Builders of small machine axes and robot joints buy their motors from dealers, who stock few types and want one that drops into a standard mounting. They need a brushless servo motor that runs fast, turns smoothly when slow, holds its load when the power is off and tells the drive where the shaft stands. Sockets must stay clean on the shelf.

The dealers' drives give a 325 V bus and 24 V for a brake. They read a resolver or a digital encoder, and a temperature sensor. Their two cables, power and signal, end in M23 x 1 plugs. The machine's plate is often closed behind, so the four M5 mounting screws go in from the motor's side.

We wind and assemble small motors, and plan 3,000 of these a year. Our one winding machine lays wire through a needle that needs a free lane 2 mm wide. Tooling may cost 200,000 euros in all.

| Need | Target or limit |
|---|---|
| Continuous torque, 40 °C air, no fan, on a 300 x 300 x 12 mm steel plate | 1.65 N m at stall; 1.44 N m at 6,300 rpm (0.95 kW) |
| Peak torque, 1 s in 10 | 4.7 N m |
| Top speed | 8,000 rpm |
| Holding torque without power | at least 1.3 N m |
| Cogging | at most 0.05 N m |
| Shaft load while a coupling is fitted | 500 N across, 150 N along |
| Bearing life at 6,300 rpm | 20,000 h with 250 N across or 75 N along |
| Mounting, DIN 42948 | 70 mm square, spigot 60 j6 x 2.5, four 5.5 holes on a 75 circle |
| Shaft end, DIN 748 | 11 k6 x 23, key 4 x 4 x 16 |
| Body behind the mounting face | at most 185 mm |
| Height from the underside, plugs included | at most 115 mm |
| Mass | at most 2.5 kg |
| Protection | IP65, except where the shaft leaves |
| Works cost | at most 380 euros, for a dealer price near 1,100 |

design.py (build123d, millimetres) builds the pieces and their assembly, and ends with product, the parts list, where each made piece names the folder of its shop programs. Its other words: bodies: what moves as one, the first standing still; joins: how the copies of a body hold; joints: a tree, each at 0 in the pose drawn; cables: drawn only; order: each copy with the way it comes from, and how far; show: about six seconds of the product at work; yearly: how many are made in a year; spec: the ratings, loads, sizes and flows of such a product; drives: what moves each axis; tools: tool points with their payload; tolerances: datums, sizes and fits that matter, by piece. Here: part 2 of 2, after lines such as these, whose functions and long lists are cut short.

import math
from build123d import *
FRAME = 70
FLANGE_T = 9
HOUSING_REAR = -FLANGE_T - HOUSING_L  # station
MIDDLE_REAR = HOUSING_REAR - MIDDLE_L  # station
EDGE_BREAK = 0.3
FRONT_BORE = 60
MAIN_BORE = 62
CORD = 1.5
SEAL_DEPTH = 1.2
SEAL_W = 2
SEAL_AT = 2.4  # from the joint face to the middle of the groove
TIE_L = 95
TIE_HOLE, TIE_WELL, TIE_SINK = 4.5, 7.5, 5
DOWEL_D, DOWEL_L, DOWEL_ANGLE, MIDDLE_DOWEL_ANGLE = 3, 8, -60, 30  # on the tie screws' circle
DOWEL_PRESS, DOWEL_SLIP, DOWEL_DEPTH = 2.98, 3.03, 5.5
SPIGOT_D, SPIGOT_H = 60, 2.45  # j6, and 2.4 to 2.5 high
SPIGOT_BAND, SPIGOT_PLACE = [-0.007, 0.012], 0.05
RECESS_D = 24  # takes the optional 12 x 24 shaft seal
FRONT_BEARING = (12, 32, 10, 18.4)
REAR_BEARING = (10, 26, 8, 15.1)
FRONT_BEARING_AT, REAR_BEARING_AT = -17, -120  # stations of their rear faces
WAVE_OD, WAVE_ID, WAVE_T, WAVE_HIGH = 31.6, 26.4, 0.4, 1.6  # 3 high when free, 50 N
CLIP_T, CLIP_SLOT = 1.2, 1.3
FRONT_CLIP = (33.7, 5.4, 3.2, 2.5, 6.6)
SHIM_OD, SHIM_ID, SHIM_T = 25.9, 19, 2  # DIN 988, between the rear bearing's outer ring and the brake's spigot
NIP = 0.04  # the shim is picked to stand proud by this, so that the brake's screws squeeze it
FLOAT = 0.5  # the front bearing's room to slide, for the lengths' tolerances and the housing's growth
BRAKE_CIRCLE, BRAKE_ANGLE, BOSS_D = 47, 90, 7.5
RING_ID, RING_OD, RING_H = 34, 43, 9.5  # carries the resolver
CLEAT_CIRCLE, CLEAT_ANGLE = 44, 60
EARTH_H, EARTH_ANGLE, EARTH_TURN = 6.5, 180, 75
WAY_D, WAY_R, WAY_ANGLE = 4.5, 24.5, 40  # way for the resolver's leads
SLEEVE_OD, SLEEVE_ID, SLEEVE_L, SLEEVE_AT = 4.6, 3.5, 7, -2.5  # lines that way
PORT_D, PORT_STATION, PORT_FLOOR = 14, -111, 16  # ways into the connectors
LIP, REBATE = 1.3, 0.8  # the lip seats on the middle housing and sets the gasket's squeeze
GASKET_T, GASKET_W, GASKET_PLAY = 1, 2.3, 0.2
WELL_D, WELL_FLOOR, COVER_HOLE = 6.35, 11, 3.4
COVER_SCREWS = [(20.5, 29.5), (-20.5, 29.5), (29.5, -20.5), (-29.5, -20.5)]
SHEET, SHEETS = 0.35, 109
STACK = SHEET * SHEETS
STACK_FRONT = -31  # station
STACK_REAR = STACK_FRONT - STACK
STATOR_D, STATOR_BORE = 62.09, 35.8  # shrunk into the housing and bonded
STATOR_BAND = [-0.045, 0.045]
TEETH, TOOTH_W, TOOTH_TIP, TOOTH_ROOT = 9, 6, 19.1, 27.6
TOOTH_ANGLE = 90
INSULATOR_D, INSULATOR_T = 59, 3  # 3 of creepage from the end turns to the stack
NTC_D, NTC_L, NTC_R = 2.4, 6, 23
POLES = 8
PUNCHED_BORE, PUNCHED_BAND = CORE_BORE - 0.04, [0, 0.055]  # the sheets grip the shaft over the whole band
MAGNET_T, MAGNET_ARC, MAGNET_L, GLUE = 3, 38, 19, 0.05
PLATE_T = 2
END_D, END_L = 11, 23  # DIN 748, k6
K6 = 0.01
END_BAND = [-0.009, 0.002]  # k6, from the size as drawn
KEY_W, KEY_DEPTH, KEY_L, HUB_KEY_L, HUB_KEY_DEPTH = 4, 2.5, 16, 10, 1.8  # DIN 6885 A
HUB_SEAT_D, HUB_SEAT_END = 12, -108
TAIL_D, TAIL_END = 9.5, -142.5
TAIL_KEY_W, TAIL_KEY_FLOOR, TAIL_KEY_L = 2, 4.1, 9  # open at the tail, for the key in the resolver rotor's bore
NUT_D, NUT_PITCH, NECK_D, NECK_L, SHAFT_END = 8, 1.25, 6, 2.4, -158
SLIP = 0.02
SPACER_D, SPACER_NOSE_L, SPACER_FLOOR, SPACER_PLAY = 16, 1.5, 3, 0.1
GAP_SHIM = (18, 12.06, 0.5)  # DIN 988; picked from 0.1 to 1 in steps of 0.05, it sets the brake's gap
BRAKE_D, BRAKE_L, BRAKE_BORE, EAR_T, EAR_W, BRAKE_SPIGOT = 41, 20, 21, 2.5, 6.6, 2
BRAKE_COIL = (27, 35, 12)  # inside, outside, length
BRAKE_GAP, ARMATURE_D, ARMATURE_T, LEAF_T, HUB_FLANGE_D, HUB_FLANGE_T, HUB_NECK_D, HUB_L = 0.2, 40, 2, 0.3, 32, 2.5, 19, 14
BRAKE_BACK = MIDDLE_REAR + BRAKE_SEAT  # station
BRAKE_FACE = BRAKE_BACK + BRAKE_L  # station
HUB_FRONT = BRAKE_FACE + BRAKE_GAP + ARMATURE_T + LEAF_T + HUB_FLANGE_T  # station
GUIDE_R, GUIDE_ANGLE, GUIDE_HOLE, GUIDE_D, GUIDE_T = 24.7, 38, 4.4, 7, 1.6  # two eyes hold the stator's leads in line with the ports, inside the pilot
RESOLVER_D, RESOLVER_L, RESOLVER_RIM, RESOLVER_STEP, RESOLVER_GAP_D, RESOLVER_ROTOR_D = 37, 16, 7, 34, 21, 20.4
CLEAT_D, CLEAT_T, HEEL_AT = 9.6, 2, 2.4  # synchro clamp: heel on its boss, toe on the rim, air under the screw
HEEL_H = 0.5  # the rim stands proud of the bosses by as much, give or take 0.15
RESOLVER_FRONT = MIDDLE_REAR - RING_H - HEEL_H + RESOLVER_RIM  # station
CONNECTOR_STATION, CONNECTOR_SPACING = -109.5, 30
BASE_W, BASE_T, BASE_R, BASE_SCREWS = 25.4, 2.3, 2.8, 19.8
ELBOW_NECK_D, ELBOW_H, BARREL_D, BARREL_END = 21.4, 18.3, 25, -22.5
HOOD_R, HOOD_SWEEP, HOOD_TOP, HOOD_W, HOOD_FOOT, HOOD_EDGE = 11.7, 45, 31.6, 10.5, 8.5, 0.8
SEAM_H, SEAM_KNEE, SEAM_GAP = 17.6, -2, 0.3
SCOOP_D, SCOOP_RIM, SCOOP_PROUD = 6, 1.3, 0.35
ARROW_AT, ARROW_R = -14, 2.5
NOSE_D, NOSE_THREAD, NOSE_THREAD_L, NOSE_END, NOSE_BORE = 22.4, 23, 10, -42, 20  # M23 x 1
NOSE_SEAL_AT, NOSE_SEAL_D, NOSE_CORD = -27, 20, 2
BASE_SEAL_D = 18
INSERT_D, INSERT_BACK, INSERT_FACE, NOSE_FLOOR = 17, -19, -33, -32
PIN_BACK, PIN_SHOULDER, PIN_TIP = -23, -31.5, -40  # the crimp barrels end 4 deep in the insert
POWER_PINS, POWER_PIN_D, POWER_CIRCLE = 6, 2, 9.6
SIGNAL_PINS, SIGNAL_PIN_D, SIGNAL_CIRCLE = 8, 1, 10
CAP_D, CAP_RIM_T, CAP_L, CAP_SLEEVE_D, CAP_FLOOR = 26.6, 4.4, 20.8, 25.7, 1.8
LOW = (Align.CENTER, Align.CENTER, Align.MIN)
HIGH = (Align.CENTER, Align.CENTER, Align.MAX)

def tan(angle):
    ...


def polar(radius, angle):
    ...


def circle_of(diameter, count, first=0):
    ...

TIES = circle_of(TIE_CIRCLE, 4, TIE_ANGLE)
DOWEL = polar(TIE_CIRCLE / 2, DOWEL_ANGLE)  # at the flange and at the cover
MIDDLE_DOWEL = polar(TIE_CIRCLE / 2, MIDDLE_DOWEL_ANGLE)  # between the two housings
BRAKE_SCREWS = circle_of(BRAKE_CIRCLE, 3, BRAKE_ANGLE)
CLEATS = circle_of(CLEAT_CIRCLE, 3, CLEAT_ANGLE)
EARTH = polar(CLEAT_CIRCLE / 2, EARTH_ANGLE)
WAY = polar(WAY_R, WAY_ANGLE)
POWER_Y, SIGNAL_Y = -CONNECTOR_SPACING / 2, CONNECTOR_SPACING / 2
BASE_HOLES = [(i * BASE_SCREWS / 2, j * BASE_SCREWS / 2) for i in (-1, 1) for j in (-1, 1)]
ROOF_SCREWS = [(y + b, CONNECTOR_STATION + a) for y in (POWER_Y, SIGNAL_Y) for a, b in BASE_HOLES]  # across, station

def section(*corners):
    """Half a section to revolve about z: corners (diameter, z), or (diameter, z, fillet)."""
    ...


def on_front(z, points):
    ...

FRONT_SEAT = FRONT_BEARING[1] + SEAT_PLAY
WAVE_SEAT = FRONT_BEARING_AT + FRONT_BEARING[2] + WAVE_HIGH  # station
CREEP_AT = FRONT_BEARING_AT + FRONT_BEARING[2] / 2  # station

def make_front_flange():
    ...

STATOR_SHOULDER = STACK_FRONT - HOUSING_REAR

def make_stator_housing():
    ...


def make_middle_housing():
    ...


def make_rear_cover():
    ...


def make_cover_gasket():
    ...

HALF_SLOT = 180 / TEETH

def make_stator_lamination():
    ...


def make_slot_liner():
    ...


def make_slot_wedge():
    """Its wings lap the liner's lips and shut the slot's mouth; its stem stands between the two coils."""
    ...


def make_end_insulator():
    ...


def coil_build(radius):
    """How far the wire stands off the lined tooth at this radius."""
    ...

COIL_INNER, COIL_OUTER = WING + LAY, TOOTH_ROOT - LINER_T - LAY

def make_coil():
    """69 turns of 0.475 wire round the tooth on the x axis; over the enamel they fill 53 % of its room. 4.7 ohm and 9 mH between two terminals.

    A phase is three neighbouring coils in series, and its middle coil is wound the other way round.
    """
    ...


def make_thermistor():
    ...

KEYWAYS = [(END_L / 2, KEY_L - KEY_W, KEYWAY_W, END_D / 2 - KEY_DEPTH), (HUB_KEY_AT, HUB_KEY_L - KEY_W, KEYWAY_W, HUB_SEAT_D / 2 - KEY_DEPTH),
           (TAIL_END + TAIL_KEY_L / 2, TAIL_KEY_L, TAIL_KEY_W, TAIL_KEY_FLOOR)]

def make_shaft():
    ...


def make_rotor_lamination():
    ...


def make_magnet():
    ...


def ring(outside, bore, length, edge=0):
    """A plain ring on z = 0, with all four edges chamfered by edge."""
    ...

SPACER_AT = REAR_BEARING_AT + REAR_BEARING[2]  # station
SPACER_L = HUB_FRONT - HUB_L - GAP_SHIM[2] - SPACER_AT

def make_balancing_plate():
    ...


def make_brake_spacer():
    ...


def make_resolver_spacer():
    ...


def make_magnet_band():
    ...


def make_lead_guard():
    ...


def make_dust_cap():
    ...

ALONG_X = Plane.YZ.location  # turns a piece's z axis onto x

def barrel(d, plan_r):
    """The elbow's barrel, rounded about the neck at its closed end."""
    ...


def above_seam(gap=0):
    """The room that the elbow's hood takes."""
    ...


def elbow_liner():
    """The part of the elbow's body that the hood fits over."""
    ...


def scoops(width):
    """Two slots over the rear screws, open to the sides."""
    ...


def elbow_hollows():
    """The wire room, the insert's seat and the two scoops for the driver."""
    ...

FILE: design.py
def make_connector_body():
    groove, thread_end = 0.65 * NOSE_CORD, NOSE_END + NOSE_THREAD_L
    with BuildPart() as nose:
        revolve(section((0, NOSE_END), (NOSE_THREAD - 1, NOSE_END), (NOSE_THREAD, NOSE_END + 0.5), (NOSE_THREAD, thread_end), (NOSE_D, thread_end), (NOSE_D, NOSE_SEAL_AT - groove),
                        (NOSE_SEAL_D, NOSE_SEAL_AT - groove), (NOSE_SEAL_D, NOSE_SEAL_AT + groove), (NOSE_D, NOSE_SEAL_AT + groove), (NOSE_D, BARREL_END), (0, BARREL_END)), Axis.Z)
    with BuildPart() as body:
        add(barrel(BARREL_D, ELBOW_NECK_D / 2))
        Box(BASE_W, 2 * BASE_W, 2 * HOOD_TOP, align=(Align.MIN, Align.CENTER, Align.MIN), mode=Mode.SUBTRACT)
        Cylinder(ELBOW_NECK_D / 2, ELBOW_H, align=LOW)
        add(above_seam(SEAM_GAP), mode=Mode.SUBTRACT)
        add(elbow_liner())
        with Locations(Pos(0, 0, ELBOW_H) * ALONG_X):
            add(nose.part)
        with BuildSketch():
            RectangleRounded(BASE_W, BASE_W, BASE_R)
            with Locations(*BASE_HOLES):
                Circle(1.35, mode=Mode.SUBTRACT)
        extrude(amount=BASE_T)
        add(elbow_hollows(), mode=Mode.SUBTRACT)
        add(ring(BASE_SEAL_D + CORD + SEAL_W, BASE_SEAL_D + CORD - SEAL_W, SEAL_DEPTH), mode=Mode.SUBTRACT)
    return body.part


def make_connector_hood():
    with BuildPart() as rims:
        extrude(scoops(SCOOP_D + 2 * SCOOP_RIM), amount=HOOD_TOP)
        with Locations((0, 0, ELBOW_H)):
            Cylinder(BARREL_D / 2 + SCOOP_PROUD, -2 * BARREL_END, rotation=(0, 90, 0), mode=Mode.INTERSECT)
    with BuildPart() as hood:
        add(barrel(BARREL_D, HOOD_R))
        fillet([e for e in hood.faces().sort_by(Axis.Z)[-1].edges() if e.center().X > BARREL_END + 1], HOOD_EDGE)
        add(rims.part)
        add(above_seam(), mode=Mode.INTERSECT)
        with BuildSketch(Plane.XY.offset(HOOD_TOP)):
            with Locations((ARROW_AT, 0)):
                RegularPolygon(ARROW_R, 3, rotation=180)  # shows where the plug's key lies
        extrude(amount=0.4)
        add(elbow_liner(), mode=Mode.SUBTRACT)
        add(elbow_hollows(), mode=Mode.SUBTRACT)
    return hood.part


def make_insert(pins, pin_d, circle):
    with BuildPart() as insert:
        with BuildSketch(Plane.XY.offset(INSERT_FACE)):
            Circle(INSERT_D / 2)
            with Locations(*circle_of(circle, pins, 180 / pins)):
                Circle(pin_d / 2, mode=Mode.SUBTRACT)
        extrude(amount=INSERT_BACK - INSERT_FACE)
        with Locations(*on_front(PIN_SHOULDER, circle_of(circle, pins, 180 / pins))):
            Cylinder(pin_d / 2 + 0.4, INSERT_BACK - PIN_SHOULDER, align=LOW, mode=Mode.SUBTRACT)
        with Locations((0, INSERT_D / 2 - 1, INSERT_FACE)):
            Box(2, 1.6, 6, align=HIGH)  # key for the plug
    return insert.part


def make_contact(pin_d):
    with BuildPart() as contact:
        revolve(section((0, PIN_TIP), (pin_d / 2, PIN_TIP), (pin_d, PIN_TIP + pin_d / 2), (pin_d, PIN_SHOULDER), (pin_d + 0.8, PIN_SHOULDER), (pin_d + 0.8, PIN_BACK), (0, PIN_BACK)), Axis.Z)
    return contact.part


def make_brake_body():
    coil_id, coil_od, coil_l = BRAKE_COIL
    with BuildPart() as body:
        with BuildSketch():
            Circle(BRAKE_D / 2)
            with PolarLocations(BRAKE_CIRCLE / 2 - 2, 3, BRAKE_ANGLE):
                SlotCenterToCenter(4, EAR_W)
            with Locations(*BRAKE_SCREWS):
                Circle(1.6, mode=Mode.SUBTRACT)
        extrude(amount=EAR_T)
        Cylinder(BRAKE_D / 2, BRAKE_L, align=LOW)
        revolve(section((0, 0), (REAR_BEARING[1] - SLIP, 0), (REAR_BEARING[1] - SLIP, EDGE_BREAK - BRAKE_SPIGOT), (REAR_BEARING[1] - 1, -BRAKE_SPIGOT), (0, -BRAKE_SPIGOT)), Axis.Z)
        Hole(BRAKE_BORE / 2)
        with Locations((0, 0, BRAKE_L - coil_l - 0.5)):
            add(ring(coil_od, coil_id, coil_l + 0.5), mode=Mode.SUBTRACT)
    return body.part


def make_brake_coil():
    coil_id, coil_od, coil_l = BRAKE_COIL
    return ring(coil_od, coil_id, coil_l)


def make_brake_rotor():
    """Hub, flat spring and armature, riveted together; z = 0 bears on the shaft's shoulder."""
    leaf, lead_in = -HUB_FLANGE_T - LEAF_T, HUB_SEAT_D + 2 * EDGE_BREAK
    with BuildPart() as rotor:
        revolve(section((HUB_SEAT_D, -EDGE_BREAK), (lead_in, 0), (HUB_FLANGE_D, 0), (HUB_FLANGE_D, -HUB_FLANGE_T), (HUB_FLANGE_D - 2, -HUB_FLANGE_T), (HUB_FLANGE_D - 2, leaf), (ARMATURE_D, leaf),
                        (ARMATURE_D, leaf - ARMATURE_T), (BRAKE_BORE + 1, leaf - ARMATURE_T), (BRAKE_BORE + 1, -HUB_FLANGE_T), (HUB_NECK_D, -HUB_FLANGE_T), (HUB_NECK_D, EDGE_BREAK - HUB_L),
                        (HUB_NECK_D - 2 * EDGE_BREAK, -HUB_L), (lead_in, -HUB_L), (HUB_SEAT_D, EDGE_BREAK - HUB_L)), Axis.Z)
        Box(KEY_W + SLIP, HUB_SEAT_D / 2 + HUB_KEY_DEPTH, HUB_L, align=(Align.CENTER, Align.MIN, Align.MAX), mode=Mode.SUBTRACT)
    return rotor.part


def make_resolver_stator():
    rim = -RESOLVER_RIM
    with BuildPart() as stator:
        revolve(section((RESOLVER_GAP_D, 0), (RESOLVER_D - SLIP - 2 * EDGE_BREAK, 0), (RESOLVER_D - SLIP, -EDGE_BREAK), (RESOLVER_D - SLIP, rim), (RESOLVER_STEP, rim),
                        (RESOLVER_STEP, -RESOLVER_L), (RESOLVER_GAP_D, -RESOLVER_L)), Axis.Z)
    return stator.part


def make_resolver_rotor():
    with BuildPart() as rotor:
        add(ring(RESOLVER_ROTOR_D, TAIL_D + SLIP, RESOLVER_L, EDGE_BREAK))
        with Locations((0, TAIL_KEY_FLOOR + SPACER_PLAY / 2, 1)):
            Box(TAIL_KEY_W - SLIP, TAIL_KEY_W, TAIL_KEY_L, align=(Align.CENTER, Align.MIN, Align.MIN))  # key in the bore
    return rotor.part


def make_resolver_cleat():
    """Synchro clamp; its heel stands on z = 0, on the +x side."""
    with BuildPart() as cleat:
        add(ring(CLEAT_D, 3.2, HEEL_H + CLEAT_T))
        with Locations((HEEL_AT, 0)):
            Box(CLEAT_D, CLEAT_D, HEEL_H, align=(Align.MAX, Align.CENTER, Align.MIN), mode=Mode.SUBTRACT)
    return cleat.part


# ======== Standard parts


def make_bearing_inner(size):
    bore, _, width, split_d = size
    return ring(split_d, bore, width)


def make_bearing_outer(size):
    _, outside, width, split_d = size
    with BuildPart() as outer:
        add(ring(outside, split_d + 0.6, width))
        chamfer(outer.edges().filter_by(GeomType.CIRCLE).group_by(SortBy.RADIUS)[-1], 0.3)
    return outer.part


def make_cap_screw(d, length):
    """ISO 4762."""
    head, key = {2.5: (4.5, 2), 3: (5.5, 2.5), 4: (7, 3)}[d]
    with BuildPart() as screw:
        revolve(section((0, -length), (0.76 * d, -length), (d, 0.12 * d - length), (d, 0), (head, 0), (head, 0.9 * d), (head - 0.2 * d, d), (0, d)), Axis.Z)
        with BuildSketch(Plane.XY.offset(d)):
            RegularPolygon(key / 2, 6, major_radius=False)
        extrude(amount=-0.55 * d, mode=Mode.SUBTRACT)
    return screw.part


NUT_FLATS, NUT_H, NUT_COLLAR_H, WASHER = 13, 6.8, 2.4, (16, 8.4, 1.6)


def make_nut():
    """ISO 7040, with its locking collar on top."""
    with BuildPart() as nut:
        with BuildSketch():
            RegularPolygon(NUT_FLATS / 2, 6, major_radius=False)
        extrude(amount=NUT_H)
        revolve(section((NUT_D, 0), (NUT_FLATS, 0), (NUT_FLATS + 2.5, 0.9), (NUT_FLATS + 2.5, NUT_H - 0.9), (NUT_FLATS, NUT_H), (NUT_D, NUT_H)), Axis.Z, mode=Mode.INTERSECT)
        revolve(section((NUT_D, NUT_H), (NUT_FLATS - 0.8, NUT_H), (NUT_FLATS - 0.8, NUT_H + NUT_COLLAR_H - 0.9), (NUT_FLATS - 2.6, NUT_H + NUT_COLLAR_H), (NUT_D, NUT_H + NUT_COLLAR_H)), Axis.Z)
    return nut.part


def make_dowel():
    with BuildPart() as dowel:
        Cylinder(DOWEL_D / 2, DOWEL_L, align=LOW)
        chamfer(dowel.edges().filter_by(GeomType.CIRCLE), 0.3)
    return dowel.part


def make_key(length):
    with BuildPart() as key:
        with BuildSketch():
            SlotOverall(length, KEY_W)
        extrude(amount=KEY_W)
        chamfer(key.faces().filter_by(Plane.XY).edges(), 0.2)
    return key.part


def make_o_ring(bore, cord):
    with BuildPart() as o_ring:
        Torus((bore + cord) / 2, cord / 2)
    return o_ring.part


def make_wave_spring():
    wave = (WAVE_HIGH - WAVE_T) / 2
    rim = lambda d: Edge.make_spline([(*polar(d / 2, a), wave + polar(wave, 3 * a)[0]) for a in range(0, 360, 10)], periodic=True)
    with BuildPart() as spring:
        extrude(Face.make_surface_from_curves(rim(WAVE_ID), rim(WAVE_OD)), amount=WAVE_T, dir=(0, 0, 1))
    return spring.part


def make_circlip(size):
    groove, lug, width, hole, gap = size
    outer = groove / 2
    reach, across = outer - lug + hole, gap / 2 + hole
    turn = math.asin(across / reach)
    with BuildPart() as clip:
        with BuildSketch() as flat:
            Circle(outer + width)
            with Locations((0, -0.2 * width)):
                Circle(outer - 0.8 * width, mode=Mode.SUBTRACT)
            with Locations(Rot(0, 0, math.degrees(turn)) * Pos(-gap / 4, -outer)):
                Rectangle(2 * hole + gap / 2, 2 * lug)
            mirror(about=Plane.YZ)
            Circle(outer, mode=Mode.INTERSECT)
            Rectangle(gap, 2 * outer, align=(Align.CENTER, Align.MAX), mode=Mode.SUBTRACT)
            fillet(flat.vertices(), 0.2 * width)
            with Locations(*[(side * across, -reach * math.cos(turn)) for side in (-1, 1)]):
                Circle(hole / 2, mode=Mode.SUBTRACT)
        extrude(amount=CLIP_T)
    return clip.part


LOCK_OD, LOCK_ID, LOCK_T = 5.6, 3.1, 1


def make_lock_washer():
    """DIN 7980, pressed flat."""
    with BuildPart() as washer:
        add(ring(LOCK_OD, LOCK_ID, LOCK_T))
        with Locations(Location((LOCK_OD / 2, 0, LOCK_T / 2), (30, 0, 0))):
            Box(LOCK_OD / 2, 0.25, 4 * LOCK_T, mode=Mode.SUBTRACT)
    return washer.part


LUG_D, LUG_T, LUG_BARREL, LUG_NECK, LUG_L = 5.7, 0.75, 3.3, 4.2, 9


def make_earth_lug():
    with BuildPart() as lug:
        with BuildSketch():
            Circle(LUG_D / 2)
            Rectangle(LUG_NECK + 0.6, 0.85 * LUG_BARREL, align=(Align.MIN, Align.CENTER))
            Circle(1.6, mode=Mode.SUBTRACT)
        extrude(amount=LUG_T)
        with BuildSketch(Plane.YZ.offset(LUG_NECK)):
            with Locations((0, LUG_BARREL / 2)):
                Circle(LUG_BARREL / 2)
                Circle(LUG_BARREL / 2 - LUG_T, mode=Mode.SUBTRACT)
        extrude(amount=LUG_L - LUG_NECK)
    return lug.part


# ======== Assembly

AXIS_Z = FRAME / 2
FLIP = Rot(180, 0, 0)


def at(station, place=(0, 0), turn=0):
    """Where a piece stands on the shaft line."""
    return Pos(station, place[0], AXIS_Z + place[1]) * ALONG_X * Rot(0, 0, turn)


def on_roof(y):
    return Pos(CONNECTOR_STATION, y, FRAME)


def in_nose(y, along=0, place=(0, 0)):
    return on_roof(y) * Pos(along, place[0], ELBOW_H + place[1]) * ALONG_X


def in_keyway(k):
    station, _, _, floor = KEYWAYS[k]
    return Pos(station, 0, AXIS_Z + floor)


TOOTH_ANGLES = [TOOTH_ANGLE + 2 * HALF_SLOT * k for k in range(TEETH)]
STACK_MIDDLE = STACK_FRONT - STACK / 2
END_TURN = STACK_REAR - INSULATOR_T  # station where the rear end turns begin
NTC_ANGLE = TOOTH_ANGLES[-1]  # on the coil before the signal leads' eye
NTC_PLACE = at(END_TURN - coil_build(NTC_R), polar(NTC_R, NTC_ANGLE), NTC_ANGLE) * Rot(0, 180 + HALF_SLOT, 0)
RESOLVER_REAR = RESOLVER_FRONT - RESOLVER_L
CLEAT_FACE = MIDDLE_REAR - RING_H
POWER_PLACES = circle_of(POWER_CIRCLE, POWER_PINS, 180 / POWER_PINS)
SIGNAL_PLACES = circle_of(SIGNAL_CIRCLE, SIGNAL_PINS, 180 / SIGNAL_PINS)

if __name__ == "__main__":
    stator_sheet, rotor_sheet, liner, coil, magnet = make_stator_lamination(), make_rotor_lamination(), make_slot_liner(), make_coil(), make_magnet()
    insulator, plate, cap, dowel = make_end_insulator(), make_balancing_plate(), make_dust_cap(), make_dowel()
    body, hood, power_pin, signal_pin = make_connector_body(), make_connector_hood(), make_contact(POWER_PIN_D), make_contact(SIGNAL_PIN_D)
    tie_screw, cover_screw, inner_screw, earth_screw, base_screw = (make_cap_screw(*size) for size in ((4, TIE_L), (3, 16), (3, 8), (3, 6), (2.5, 6)))
    base_seal, nose_seal = make_o_ring(BASE_SEAL_D, CORD), make_o_ring(NOSE_SEAL_D, NOSE_CORD)
    wedge, cleat = make_slot_wedge(), make_resolver_cleat()
    assembly = Compound(children=[
        at(HOUSING_REAR) * make_stator_housing(),  # Stator housing-1
        at(0) * make_front_flange(),  # Front flange-1
        at(MIDDLE_REAR) * make_middle_housing(),  # Middle housing-1
        at(MIDDLE_REAR) * make_rear_cover(),  # Rear cover-1
        at(MIDDLE_REAR - (REBATE + GASKET_T) / 2) * make_cover_gasket(),  # Cover gasket-1
        *[at(-TIE_SINK, p) * tie_screw for p in TIES],  # Tie screw
        *[at(MIDDLE_REAR - WELL_FLOOR, p) * FLIP * cover_screw for p in COVER_SCREWS],  # Cover screw
        *[at(face - DOWEL_L / 2, p) * dowel for face, p in ((-FLANGE_T, DOWEL), (HOUSING_REAR, MIDDLE_DOWEL), (MIDDLE_REAR, DOWEL))],  # Dowel
        at(-FLANGE_T - SEAL_AT) * make_o_ring(FRONT_BORE - 2 * CORD, CORD),  # Flange seal-1
        at(HOUSING_REAR + SEAL_AT) * make_o_ring(MAIN_BORE - 2 * CORD, CORD),  # Housing seal-1
        *[at(STACK_FRONT - SHEET * (k + 1), turn=TOOTH_ANGLE) * stator_sheet for k in range(SHEETS)],  # Stator lamination
        at(STACK_FRONT, turn=TOOTH_ANGLE) * insulator,  # End insulator-1
        at(STACK_REAR, turn=TOOTH_ANGLE) * FLIP * insulator,  # End insulator-2
        *[at(END_TURN, turn=a + HALF_SLOT) * liner for a in TOOTH_ANGLES],  # Slot liner
        *[at(STACK_MIDDLE, turn=a) * coil for a in TOOTH_ANGLES],  # Coil
        *[at(END_TURN, turn=a + HALF_SLOT) * wedge for a in TOOTH_ANGLES],  # Slot wedge
        NTC_PLACE * make_thermistor(),  # Thermistor-1
        at(0) * make_shaft(),  # Shaft-1
        in_keyway(0) * make_key(KEY_L),  # Drive key-1
        in_keyway(1) * make_key(HUB_KEY_L),  # Brake key-1
        *[at(station) * plate for station in (STACK_FRONT, STACK_REAR - PLATE_T)],  # Balancing plate
        *[at(STACK_FRONT - SHEET * (k + 1)) * rotor_sheet for k in range(SHEETS)],  # Rotor lamination
        *[at(STACK_MIDDLE - MAGNET_L * row, turn=360 * k / POLES - MAGNET_ARC / 2) * magnet for row in (0, 1) for k in range(POLES)],  # Magnet
        at(STACK_REAR - PLATE_T / 2) * make_magnet_band(),  # Magnet band-1
        at(FRONT_BEARING_AT) * make_bearing_inner(FRONT_BEARING),  # Front bearing inner-1
        at(FRONT_BEARING_AT) * make_bearing_outer(FRONT_BEARING),  # Front bearing outer-1
        at(CREEP_AT) * make_o_ring(FRONT_BEARING[1], CORD),  # Bearing O-ring-1
        at(WAVE_SEAT - WAVE_HIGH) * make_wave_spring(),  # Wave spring-1
        at(FRONT_BEARING_AT - FLOAT - CLIP_T) * make_circlip(FRONT_CLIP),  # Front circlip-1
        at(REAR_BEARING_AT) * make_bearing_inner(REAR_BEARING),  # Rear bearing inner-1
        at(REAR_BEARING_AT) * make_bearing_outer(REAR_BEARING),  # Rear bearing outer-1
        at(SPACER_AT) * ring(SHIM_OD, SHIM_ID, SHIM_T + NIP),  # Bearing shim-1
        at(BRAKE_BACK) * make_brake_body(),  # Brake body-1
        at(BRAKE_FACE - BRAKE_COIL[2] - 0.5) * make_brake_coil(),  # Brake coil-1
        at(HUB_FRONT) * make_brake_rotor(),  # Brake rotor-1
        *[at(BRAKE_BACK + EAR_T, p) * inner_screw for p in BRAKE_SCREWS],  # Brake screw
        at(BRAKE_FACE) * make_lead_guard(),  # Lead guard-1
        at(MIDDLE_REAR + SLEEVE_AT, WAY) * ring(SLEEVE_OD, SLEEVE_ID, SLEEVE_L),  # Lead sleeve-1
        at(SPACER_AT + SPACER_L) * ring(*GAP_SHIM),  # Gap shim-1
        at(SPACER_AT) * make_brake_spacer(),  # Brake spacer-1
        at(RESOLVER_FRONT) * make_resolver_spacer(),  # Resolver spacer-1
        at(RESOLVER_FRONT) * make_resolver_stator(),  # Resolver stator-1
        at(RESOLVER_REAR) * make_resolver_rotor(),  # Resolver rotor-1
        at(RESOLVER_REAR - WASHER[2]) * ring(*WASHER),  # Tail washer-1
        at(RESOLVER_REAR - WASHER[2]) * FLIP * make_nut(),  # Tail nut-1
        *[at(CLEAT_FACE, p, CLEAT_ANGLE + 120 * k) * FLIP * cleat for k, p in enumerate(CLEATS)],  # Resolver cleat
        *[at(CLEAT_FACE - HEEL_H - CLEAT_T, p) * FLIP * inner_screw for p in CLEATS],  # Cleat screw
        at(MIDDLE_REAR + EARTH_H, EARTH, EARTH_TURN) * make_earth_lug(),  # Earth lug-1
        at(MIDDLE_REAR + EARTH_H + LUG_T, EARTH) * make_lock_washer(),  # Earth washer-1
        at(MIDDLE_REAR + EARTH_H + LUG_T + LOCK_T, EARTH) * earth_screw,  # Earth screw-1
        on_roof(POWER_Y) * body,  # Power connector body-1
        on_roof(POWER_Y) * hood,  # Power connector hood-1
        in_nose(POWER_Y) * make_insert(POWER_PINS, POWER_PIN_D, POWER_CIRCLE),  # Power connector insert-1
        *[in_nose(POWER_Y, 0, p) * power_pin for p in POWER_PLACES],  # Power contact
        on_roof(SIGNAL_Y) * body,  # Signal connector body-1
        on_roof(SIGNAL_Y) * hood,  # Signal connector hood-1
        in_nose(SIGNAL_Y) * make_insert(SIGNAL_PINS, SIGNAL_PIN_D, SIGNAL_CIRCLE),  # Signal connector insert-1
        *[in_nose(SIGNAL_Y, 0, p) * signal_pin for p in SIGNAL_PLACES],  # Signal contact
        *[on_roof(y) * Pos(0, 0, SEAL_DEPTH / 2) * base_seal for y in (POWER_Y, SIGNAL_Y)],  # Base seal
        *[in_nose(y, NOSE_SEAL_AT) * nose_seal for y in (POWER_Y, SIGNAL_Y)],  # Nose seal
        *[Pos(station, y, FRAME + BASE_T) * base_screw for y, station in ROOF_SCREWS],  # Connector screw
        *[in_nose(y, NOSE_END - CAP_FLOOR) * cap for y in (POWER_Y, SIGNAL_Y)],  # Dust cap
    ])

# ======== Leads

PHASE_WIRE, EARTH_WIRE, BRAKE_WIRE, FINE_WIRE = 1.6, 1.8, 1.2, 0.9
LEAD_R = 24.2  # the leads run at this radius, between the brake and the housing
EARTH_ASIDE = 2.1  # the earth lead rises between the leads of the two contacts below its own
LACED_AT, LACED_R = END_TURN - 8, 25.2  # the phase leads are spliced, sleeved and laced on the end turns
# Each of the stator's leads has a loop of 45 beside the guard: it is threaded through its port before the housings close
LOOP_AT, LOOP_STAGGER, LOOP_STEP, LOOP_RISER, LOOP_RADII = BRAKE_FACE - 6, 1, 24, 2, (23.5, 25.1, 26.7)

def lead(d, colour, corners):
    """A lead along straight runs through corners (station, across, above the axis), with round bends."""
    points = [Vector(x, y, AXIS_Z + z) for x, y, z in corners]
    ways = [(b - a).normalized() for a, b in zip(points, points[1:])]
    through = [(points[0], ways[0])]
    for corner, before, after in zip(points[1:], ways, ways[1:]):
        back = 3.3 * d * tan(before.get_angle(after) / 2)
        if back > 0.05:
            through += [(corner - before * back, before), (corner + after * back, after)]
    through.append((points[-1], ways[-1]))
    return {"d": d, "finish": colour + " PTFE", "through": [["frame", [round(v, 2) for v in p], [round(v, 3) for v in way]] for p, way in through]}


def to_pin(y, place, riser):
    """Up the elbow's neck, riser from its middle, and back into a contact."""
    height = FRAME / 2 + ELBOW_H + place[1]
    return [(CONNECTOR_STATION + riser, y + place[0], height), (CONNECTOR_STATION + PIN_BACK, y + place[0], height)]


def under(y, place, riser, radius=LEAD_R):
    """The foot of that way, beside the brake."""
    return CONNECTOR_STATION + riser, y + place[0], math.sqrt(radius**2 - (y + place[0]) ** 2)


def on_coil(angle, radius):
    return END_TURN - coil_build(radius), *polar(radius, angle)


def round_stator(station, radius, start, end):
    steps = max(1, round(abs(end - start) / 30))
    return [(station, *polar(radius, start + (end - start) * k / steps)) for k in range(steps + 1)]


def eye(side, k):
    """The place of the k-th of three leads in the power eye (side 1) or the signal eye (side -1)."""
    out, along = ((-1, 0), (0.4, 0.9), (0.6, -0.9))[k]
    return GUIDE_R + out, 90 + side * (GUIDE_ANGLE + math.degrees(along / GUIDE_R))


def loop(side, k, place):
    """From the eye down beside the guard, back up to the port and into a contact."""
    y, radius, front, rear = -side * CONNECTOR_SPACING / 2, LOOP_RADII[k], LOOP_AT - k * LOOP_STAGGER, CONNECTOR_STATION + LOOP_RISER
    middle, bottom = (polar(radius, 90 + side * (GUIDE_ANGLE + n * LOOP_STEP)) for n in (1, 2))
    return [(front, *polar(*eye(side, k))), (front, *middle), (front, *bottom), (rear, *bottom), (rear, *middle), under(y, place, LOOP_RISER, radius), *to_pin(y, place, LOOP_RISER)]


def phase_lead(colour, coil, k, pin):
    radius, angle = eye(1, k)
    if abs(coil - angle) < HALF_SLOT:
        run = [on_coil(angle, radius)]
    else:
        start = coil + math.copysign(LOOP_STEP, angle - coil)
        run = [on_coil(coil, LACED_R), *round_stator(LACED_AT, LACED_R, start, angle)[:-1], (LACED_AT, *polar(radius, angle))]
    return lead(PHASE_WIRE, colour, [*run, *loop(1, k, POWER_PLACES[pin])])


def brake_lead(colour, pin, riser):
    foot = under(POWER_Y, POWER_PLACES[pin], riser, BRAKE_D / 2 - 1.5)
    return lead(BRAKE_WIRE, colour, [(BRAKE_BACK, *foot[1:]), foot, *to_pin(POWER_Y, POWER_PLACES[pin], riser)])


def link(start, end, radius, run):
    """Joins the coils on two teeth; it leaves them at radius and runs round at run."""
    start, end = start + HALF_SLOT / 2, end - HALF_SLOT / 2
    return lead(FINE_WIRE, "brown", [on_coil(start, radius), *round_stator(on_coil(start, radius)[0] - 4, run, start, end), on_coil(end, radius)])


def resolver_lead(colour, k, pin):
    riser = -1 if SIGNAL_PLACES[pin][1] > 0 else -3.5
    out, side = polar(1.1, 60 * k)
    way = Vector(WAY) + Vector(polar(out, WAY_ANGLE)) + Vector(polar(side, WAY_ANGLE + 90))
    start, station = way.normalized() * RESOLVER_STEP / 2, RESOLVER_REAR + 3.5 - out
    return lead(FINE_WIRE, colour, [(station, start.X, start.Y), (station, way.X, way.Y), (MIDDLE_REAR + SLEEVE_AT + SLEEVE_L + 1.8, way.X, way.Y),
                                    under(SIGNAL_Y, SIGNAL_PLACES[pin], riser), *to_pin(SIGNAL_Y, SIGNAL_PLACES[pin], riser)])


def thermistor_lead(k, pin):
    radius, angle = eye(-1, k)
    start = END_TURN - coil_build(NTC_R) - 0.6 * NTC_D
    inside = polar(NTC_R - 0.5, angle)
    return lead(FINE_WIRE, "white", [(start, *inside), (LACED_AT - 1, *inside), (BRAKE_FACE + GUIDE_T + 2, *polar(radius, angle)), *loop(-1, k, SIGNAL_PLACES[pin])])


def earth_lead(pin, riser):
    station, along = MIDDLE_REAR + EARTH_H + LUG_BARREL / 2, lambda length: tuple(Vector(EARTH) + Vector(polar(length, EARTH_TURN)))[:2]
    (up, y, height), contact = to_pin(POWER_Y, POWER_PLACES[pin], riser)
    return lead(EARTH_WIRE, "green", [(station, *along(LUG_L)), (station, *along(LUG_L + 2.5)), (up, y + EARTH_ASIDE, PORT_FLOOR + 4), (up, y + EARTH_ASIDE, height),
                                      (CONNECTOR_STATION + INSERT_BACK + 1, y, height), contact])


# ======== Product


def copies(name, count, first=1):
    return [f"{name}-{k}" for k in range(first, first + count)]


def put(names, way=None, travel=0, **more):
    return {"put": [names] if isinstance(names, str) else names, **({"from": way, "travel": travel} if way else {}), **more}


def outward(angle):
    return [0, *[round(v, 4) for v in polar(1, angle)]]


def stacked(names):
    return [put(names[0]), *[put(name, REAR, 1) for name in names[1:]]]


def bought(name, material, finish, grams=None, **more):
    return {"bought": name, "material": material, "finish": finish, **({"grams": grams} if grams else {}), **more}


FRONT, REAR, UP = [1, 0, 0], [-1, 0, 0], [0, 0, 1]
STATOR_SHEETS, ROTOR_SHEETS = copies("Stator lamination", SHEETS), copies("Rotor lamination", SHEETS)
COILS, LINERS, WEDGES, MAGNETS = copies("Coil", TEETH), copies("Slot liner", TEETH), copies("Slot wedge", TEETH), copies("Magnet", 2 * POLES)
POWER_UNIT = ["Power connector body-1", "Power connector hood-1", "Power connector insert-1", *copies("Power contact", POWER_PINS)]
SIGNAL_UNIT = ["Signal connector body-1", "Signal connector hood-1", "Signal connector insert-1", *copies("Signal contact", SIGNAL_PINS)]
POWER = "M23 x 1 angled flange receptacle, size 1, 6 pins, 630 V 28 A, IP67"
SIGNAL = "M23 x 1 angled flange receptacle, signal, 8 of 12 pins fitted, 160 V 7 A, IP67"
BRAKE = "magnet body of a permanent-magnet holding brake 1.5 N m, 24 V 11 W"
ARMATURE = "armature with flat spring and hub, bore 12, for a 1.5 N m holding brake"
RESOLVER = "frameless resolver size 15, two poles, 4 V 35 mA, ratio 0.5, keyed bore 9.52"
PAINT = "#1b1b1c paint"

product = {
    "name": "Brushless servo motor, 70 mm flange, 0.95 kW, with brake and resolver",
    "yearly": 3000,
    "pieces": {
        "Stator housing": {"folder": "stator_housing", "material": "aluminium 6063-T6", "finish": PAINT},
        # Both gravity castings are tempered to T6 before machining, which their steps leave out
        "Front flange": {"folder": "front_flange", "material": "aluminium A356", "finish": PAINT},
        "Middle housing": {"folder": "middle_housing", "material": "aluminium A356", "finish": PAINT},
        "Rear cover": {"folder": "rear_cover", "material": "aluminium A380", "finish": PAINT},
        "Cover gasket": {"folder": "cover_gasket", "material": "rubber FKM", "finish": "black rubber"},
        "Stator lamination": {"folder": "stator_lamination", "material": "electrical steel M270-35A", "finish": "grey steel"},
        "Rotor lamination": {"folder": "rotor_lamination", "material": "electrical steel M270-35A", "finish": "grey steel"},
        "End insulator": {"folder": "end_insulator", "material": "PPS-GF40", "finish": "#b89a6a plastic"},
        "Slot liner": {"folder": "slot_liner", "material": "PET", "finish": "#f0ead8 plastic"},
        "Slot wedge": {"folder": "slot_wedge", "material": "PPSU", "finish": "#d9b66a plastic"},
        "Shaft": {"folder": "shaft", "material": "steel C45", "finish": "bright steel"},
        "Balancing plate": {"folder": "balancing_plate", "material": "aluminium 6061-T6", "finish": "aluminium"},
        "Brake spacer": {"folder": "brake_spacer", "material": "stainless steel 303", "finish": "stainless steel"},
        "Resolver spacer": {"folder": "resolver_spacer", "material": "stainless steel 303", "finish": "stainless steel"},
        "Lead guard": {"folder": "lead_guard", "material": "PPS-GF40", "finish": "#b89a6a plastic"},
        "Dust cap": {"folder": "dust_cap", "material": "HDPE", "finish": "#161616 plastic"},
        "Coil": bought("enamelled copper winding wire 0.475, class H, 69 turns, 3.2 A", "copper", "copper", 13),
        "Thermistor": bought("NTC thermistor, insulated, to 200 C", "epoxy", "blue plastic", 0.1),
        "Magnet": bought("samarium-cobalt arc magnet Sm2Co17, Br 1.1 T, R17.2 x 3 x 19", "samarium cobalt", "nickel", 5),
        "Magnet band": bought("glass banding tape, resin impregnated, 0.2 thick", "glass fibre and epoxy", "#c9c08a plastic", 1.6),
        # Both bearings are ordered 2RS C3 for motor heat: HNBR seals (-40 to 150 C), and filled for life with polyurea ester grease (-40 to 160 C, performance factor 4)
        "Front bearing inner": {"bought": "BEARING 6201"},
        "Front bearing outer": {"bought": "BEARING 6201"},
        "Rear bearing inner": {"bought": "BEARING 6000"},
        "Rear bearing outer": {"bought": "BEARING 6000"},
        "Wave spring": bought("wave spring washer for bearing 6201, 31.6 x 26.4 x 0.4, 50 N", "spring steel", "bright steel", 0.744, flexible=True),
        "Front circlip": bought("bore circlip DIN 472 32 x 1.2, groove 33.7 x 1.3", "spring steel", "blackened spring steel", 2.277),
        # Both shims are picked from a pack of thicknesses and drawn as one ring
        "Gap shim": bought("shim ring 12 x 18 x 0.5, steel, DIN 988", "steel", "bright steel", 0.55),
        "Bearing shim": bought("shim ring 19 x 26 x 2, steel, DIN 988", "steel", "bright steel", 3.9),
        "Drive key": bought("parallel key DIN6885 A 4 x 4 x 16, steel C45", "steel C45", "bright steel", 1.9),
        "Brake key": bought("parallel key DIN6885 A 4 x 4 x 10, steel C45", "steel C45", "bright steel", 1.15),
        "Brake body": bought(BRAKE, "steel with a ring magnet", "zinc steel", 119),
        "Brake coil": bought(BRAKE, "copper, potted", "copper", 31),
        # Drawn released and rigid; without current its magnet draws the armature across the gap
        "Brake rotor": bought(ARMATURE, "steel", "nitrided grey steel", 43),
        "Resolver stator": bought(RESOLVER, "laminated steel and copper", "stainless steel", 45),
        "Resolver rotor": bought(RESOLVER, "laminated steel and copper", "steel", 20),
        "Resolver cleat": bought("synchro clamp for M3, 9.6 x 2.5, step 0.5", "stainless steel 303", "stainless steel", 1.05),
        "Earth lug": bought("bare crimp ring terminal M3, 0.5-1.5 mm2", "copper, tinned", "tin", 0.4),
        "Earth washer": bought("spring lock washer M3, DIN 7980, square section, 3.1 x 5.6 x 1", "zinc steel", "zinc steel", 0.13),
        "Lead sleeve": bought("insulating sleeving 3.5 x 0.55, class H", "silicone", "#b5482e rubber", 0.06),
        # The contacts latch in their inserts and the inserts in their shells; the latches are left out, and the earth contact is drawn like the others
        "Power connector body": bought(POWER, "zinc", PAINT, 57),
        "Power connector hood": bought(POWER, "zinc", PAINT, 30),
        "Power connector insert": bought(POWER, "PA6-GF30 V0", "grey plastic", 3.5),
        "Power contact": bought(POWER, "brass", "gold", 0.67),
        "Signal connector body": bought(SIGNAL, "zinc", PAINT, 57),
        "Signal connector hood": bought(SIGNAL, "zinc", PAINT, 30),
        "Signal connector insert": bought(SIGNAL, "PA6-GF30 V0", "grey plastic", 3.5),
        "Signal contact": bought(SIGNAL, "brass", "gold", 0.24),
        "Flange seal": {"bought": "ORING 57x1.5", "material": "rubber FKM"},
        "Housing seal": {"bought": "ORING 59x1.5", "material": "rubber FKM"},
        "Bearing O-ring": {"bought": "ORING 32x1.5", "material": "rubber FKM"},
        "Base seal": {"bought": "ORING 18x1.5", "material": "rubber FKM"},
        "Nose seal": {"bought": "ORING 20x2", "material": "rubber FKM"},
        # The screws are set with medium thread glue, which the joins leave out
        "Tie screw": {"bought": "ISO4762 M4x95", "finish": "zinc steel"},
        "Cover screw": {"bought": "ISO4762 M3x16", "finish": "blackened steel"},
        "Brake screw": {"bought": "ISO4762 M3x8"},
        "Cleat screw": {"bought": "ISO4762 M3x8"},
        "Earth screw": {"bought": "ISO4762 M3x6"},
        "Connector screw": {"bought": "ISO4762 M2.5x6", "finish": "blackened steel"},
        "Dowel": {"bought": "ISO2338 3x8"},
        "Tail washer": {"bought": "ISO7089 M8"},
        "Tail nut": {"bought": "ISO7040 M8"},  # tightened to 6 N m over its locking torque
    },
    "bodies": {
        "frame": ["Stator housing-1"],
        "rotor": ["Shaft-1", "Drive key-1", "Brake key-1", *copies("Balancing plate", 2), *ROTOR_SHEETS, *MAGNETS, "Magnet band-1", "Front bearing inner-1", "Rear bearing inner-1",
                  "Brake rotor-1", "Gap shim-1", "Brake spacer-1", "Resolver spacer-1", "Resolver rotor-1", "Tail washer-1", "Tail nut-1"],
    },
    "joins": [
        # Both stacks are bonded by the sheets' baking varnish
        *[[a, b, "glue"] for sheets in (STATOR_SHEETS, ROTOR_SHEETS) for a, b in zip(sheets, sheets[1:])],
        # The housing is heated to 180 C and shrinks onto the stack
        # The stack is first wetted all round with class H epoxy, which cures in the joint and holds it when the hot housing grows away
        *[[sheet, "Stator housing-1", "press"] for sheet in STATOR_SHEETS],
        *[[name, "Shaft-1", "press"] for name in (*ROTOR_SHEETS, *copies("Balancing plate", 2), "Front bearing inner-1", "Rear bearing inner-1", "Drive key-1", "Brake key-1")],
        # The impregnating resin bonds the wound stator
        ["End insulator-1", STATOR_SHEETS[0], "glue"], ["End insulator-2", STATOR_SHEETS[-1], "glue"], ["Thermistor-1", COILS[-1], "glue"],
        *[[name, liner, "glue"] for names in (COILS, WEDGES) for name, liner in zip(names, LINERS)],
        *[[coil, "End insulator-1", "tie"] for coil in COILS],
        *[[magnet, f"Balancing plate-{k // POLES + 1}", "glue"] for k, magnet in enumerate(MAGNETS)],
        *[["Magnet band-1", magnet, "glue"] for magnet in MAGNETS],
        ["Dowel-1", "Stator housing-1", "press"], ["Dowel-2", "Middle housing-1", "press"], ["Dowel-3", "Middle housing-1", "press"],
        ["Front circlip-1", "Front flange-1", "snap"],
        ["Lead guard-1", "Brake body-1", "glue"], ["Lead sleeve-1", "Middle housing-1", "press"],
        # The squeezed O-rings keep the caps on; they pull off with about 25 N
        ["Dust cap-1", "Nose seal-1", "press"], ["Dust cap-2", "Nose seal-2", "press"],
    ],
    "tolerances": {
        "Front flange": {"features": [{"at": [SPIGOT_D / 2, 0, SPIGOT_H / 2], "size": SPIGOT_BAND}, {"at": [(SPIGOT_D + RECESS_D) / 4, 0, SPIGOT_H], "place": SPIGOT_PLACE}],
                         "datums": [[(SPIGOT_D + FRAME) / 4, 0, 0], [FRONT_SEAT / 2, 0, CREEP_AT + SEAL_W], [*DOWEL, DOWEL_DEPTH / 2 - FLANGE_T]]},
        "Shaft": {"features": [{"at": [(END_D + K6) / 2, 0, END_L / 2], "size": END_BAND}]},
        "Stator housing": {"features": [{"at": [MAIN_BORE / 2, 0, STATOR_SHOULDER - STACK / 2], "size": "H6"}]},
        "Stator lamination": {"features": [{"at": [STATOR_D / 2, 0, SHEET / 2], "size": STATOR_BAND}]},
        "Rotor lamination": {"features": [{"at": [PUNCHED_BORE / 2, 0, SHEET / 2], "size": PUNCHED_BAND}]},
    },
    "joints": [{"name": "shaft", "type": "hinge", "on": "frame", "moves": "rotor", "at": [0, 0, AXIS_Z], "axis": FRONT}],
    # 0.51 N m/A: 1.65 N m at stall and 1.44 at the rated 6300 rpm, on a steel plate of 300 x 300 x 12 in air of 40 C; the peak for 1 s in 10
    # The rated point takes 175 of the 187 V a phase that the bus gives; the drive weakens the field to reach 8000 rpm
    # The brake is for holding at rest only, and for loads that it holds with a margin under its 1.5 N m: the drive stops the shaft before it closes
    "drives": [{"joint": "shaft", "by": ["Coil-1", "Magnet-1"], "rated": 1.65, "peak": 4.7, "speed": 48000, "brake": True}],
    "tools": [{"on": "Shaft-1", "at": [END_L / 2, 0, AXIS_Z], "payload_kg": 7.5}],
    # Rails, all from the drive in the machine's cabinet, whose stop circuit halts the shaft, then cuts the brake and the bus:
    #   325 V bus, three phases, 3.2 A at stall and 10.6 A peak: power pins 1, 2 and 4, leads of 0.75 mm2 to the three groups of three coils, in star
    #   protective earth: the third place of the size 1 insert (1, 2, PE, 4, 5, 6), which mates first and is bonded to the shell; lead of 1 mm2 to the lug in the middle housing
    #   24 V 0.46 A from the drive's brake relay: power pins 5 and 6 to the brake's coil
    #   4 V 35 mA excitation, sine and cosine to the drive's resolver input: six signal pins to the resolver's stator
    #   the drive's temperature input: two signal pins to the thermistor
    "cables": [
        phase_lead("red", TOOTH_ANGLES[1], 0, 0), phase_lead("blue", TOOTH_ANGLES[4], 1, 1), phase_lead("black", TOOTH_ANGLES[7] - 360, 2, 3),
        *[link(TOOTH_ANGLES[k], TOOTH_ANGLES[k] + 2 * HALF_SLOT, COIL_INNER + 1.5, COIL_INNER + 1.5) for k in range(TEETH) if k % 3],  # the coils of a phase in series
        *[link(TOOTH_ANGLES[k], TOOTH_ANGLES[k + 3], COIL_OUTER - 0.7, COIL_OUTER) for k in (0, 3)],  # star point
        earth_lead(2, -3), brake_lead("red", 4, -3), brake_lead("blue", 5, -3),
        *[resolver_lead(colour, k, pin) for k, (colour, pin) in enumerate((("red", 6), ("black", 5), ("yellow", 7), ("blue", 4), ("orange", 0), ("grey", 1)))],
        thermistor_lead(1, 3), thermistor_lead(2, 2),
    ],
    # The gap shim is picked from two depths, pole face to bearing and armature to spacer; a feeler gauge checks 0.15 to 0.25 before the guard goes on
    # The stator's leads are threaded through the guard's eyes and the ports with the housings 60 apart, and drawn up as these close
    # The contacts are crimped outside and latched into the inserts with the hoods off; the resolver is phased before its cleats are tightened
    "order": [
        {"group": "stator", "steps": [
            *stacked(STATOR_SHEETS), put(LINERS, REAR, 42), put("End insulator-1", FRONT, 4), put("End insulator-2", REAR, 4),
            *[put(coil, in_place="wound") for coil in COILS], put(WEDGES, REAR, 52), put("Thermistor-1", REAR, 10)]},
        {"group": "core", "steps": stacked(ROTOR_SHEETS)},
        {"group": "rotor", "steps": [
            put("Shaft-1"), put("Balancing plate-1", REAR, 130), put("@core", REAR, 130), put("Balancing plate-2", REAR, 90),
            *[put(name, outward(360 * k / POLES), 8) for k, name in enumerate(MAGNETS)], put("Magnet band-1", in_place="wound"),
            put("Brake key-1", UP, 10), put("Brake rotor-1", REAR, 80), put("Gap shim-1", REAR, 65), put("Brake spacer-1", REAR, 65)]},
        {"group": "bearing shield", "steps": [
            put("Middle housing-1"), put("Dowel-2", FRONT, 10), put("Dowel-3", REAR, 10), put("Housing seal-1", FRONT, 10),
            put("Earth lug-1", FRONT, 35), put("Earth washer-1", FRONT, 35), put("Earth screw-1", FRONT, 40), put("Lead sleeve-1", REAR, 20),
            put(["Rear bearing inner-1", "Rear bearing outer-1"], FRONT, 40), put("Bearing shim-1", FRONT, 35),
            put(["Brake body-1", "Brake coil-1"], FRONT, 30), put(copies("Brake screw", 3), FRONT, 35)]},
        # The rotor stands tail up, and the shield is pressed down over it by the bearing's inner ring
        {"group": "rear end", "steps": [
            put("@rotor"), put("@bearing shield", REAR, 75), put("Resolver spacer-1", REAR, 40), put(["Resolver stator-1", "Resolver rotor-1"], REAR, 30),
            put("Tail washer-1", REAR, 16), put("Tail nut-1", REAR, 16), put(copies("Resolver cleat", 3), REAR, 20), put(copies("Cleat screw", 3), REAR, 25), put("Lead guard-1", FRONT, 130)]},
        {"group": "flange", "steps": [
            put("Front flange-1"), put("Flange seal-1", REAR, 15), put("Wave spring-1", REAR, 20), put("Bearing O-ring-1", REAR, 12),
            put(["Front bearing inner-1", "Front bearing outer-1"], REAR, 20), put("Front circlip-1", REAR, 8)]},
        {"group": "power connector", "steps": [put(POWER_UNIT), put("Base seal-1", [0, 0, -1], 5), put("Nose seal-1", REAR, 20)]},
        {"group": "signal connector", "steps": [put(SIGNAL_UNIT), put("Base seal-2", [0, 0, -1], 5), put("Nose seal-2", REAR, 20)]},
        {"group": "wound housing", "steps": [put("Stator housing-1"), put("Dowel-1", FRONT, 10), put("@stator", REAR, 75)]},
        # The rear end stands in the press with the shaft's tail, 2.2 proud of its nut, on the anvil, and the wound housing is lowered over the rotor
        # A tube through the flange's recess presses the front bearing on by its inner ring, so no force passes the rear bearing or the brake
        put("@rear end"), put("@wound housing", FRONT, 120), put("@flange", FRONT, 50), put(copies("Tie screw", 4), FRONT, 105),
        put("@power connector", UP, 15), put("@signal connector", UP, 15), put(copies("Connector screw", 8), UP, 40),
        put("Cover gasket-1", REAR, 32), put("Rear cover-1", REAR, 32), put(copies("Cover screw", 4), REAR, 45), put(copies("Dust cap", 2), REAR, 22), put("Drive key-1", UP, 10),
    ],
    "show": [{"move": {"shaft": 90}, "seconds": 0.8}, {"move": {"shaft": 270}, "seconds": 0.9}, {"move": {"shaft": -180}, "seconds": 1.3}, {"move": {"shaft": 1800}, "seconds": 3, "steady": True}],
    "spec": {
        # IP65 holds with the plugs on, and not where the shaft comes out
        "grams": 2200, "size": [None, FRAME, None], "volts": 325, "watts": 950, "ip": 65,
        "mates": [["Front flange-1", "PCD 75"]],
        # 500 N and 150 N are the limits while a coupling or pulley is fitted; running at 6300 rpm, the bearings last 20,000 h with 250 N across the shaft end or 75 N along it
        "loads": [{"on": "Shaft-1", "newtons": 500, "way": [0, 0, -1], "at": [END_L / 2, 0, AXIS_Z]}, {"on": "Shaft-1", "newtons": 150, "way": REAR, "at": [END_L, 0, AXIS_Z]},
                  {"joint": "shaft", "newton_metres": 4.7}],
    },
}
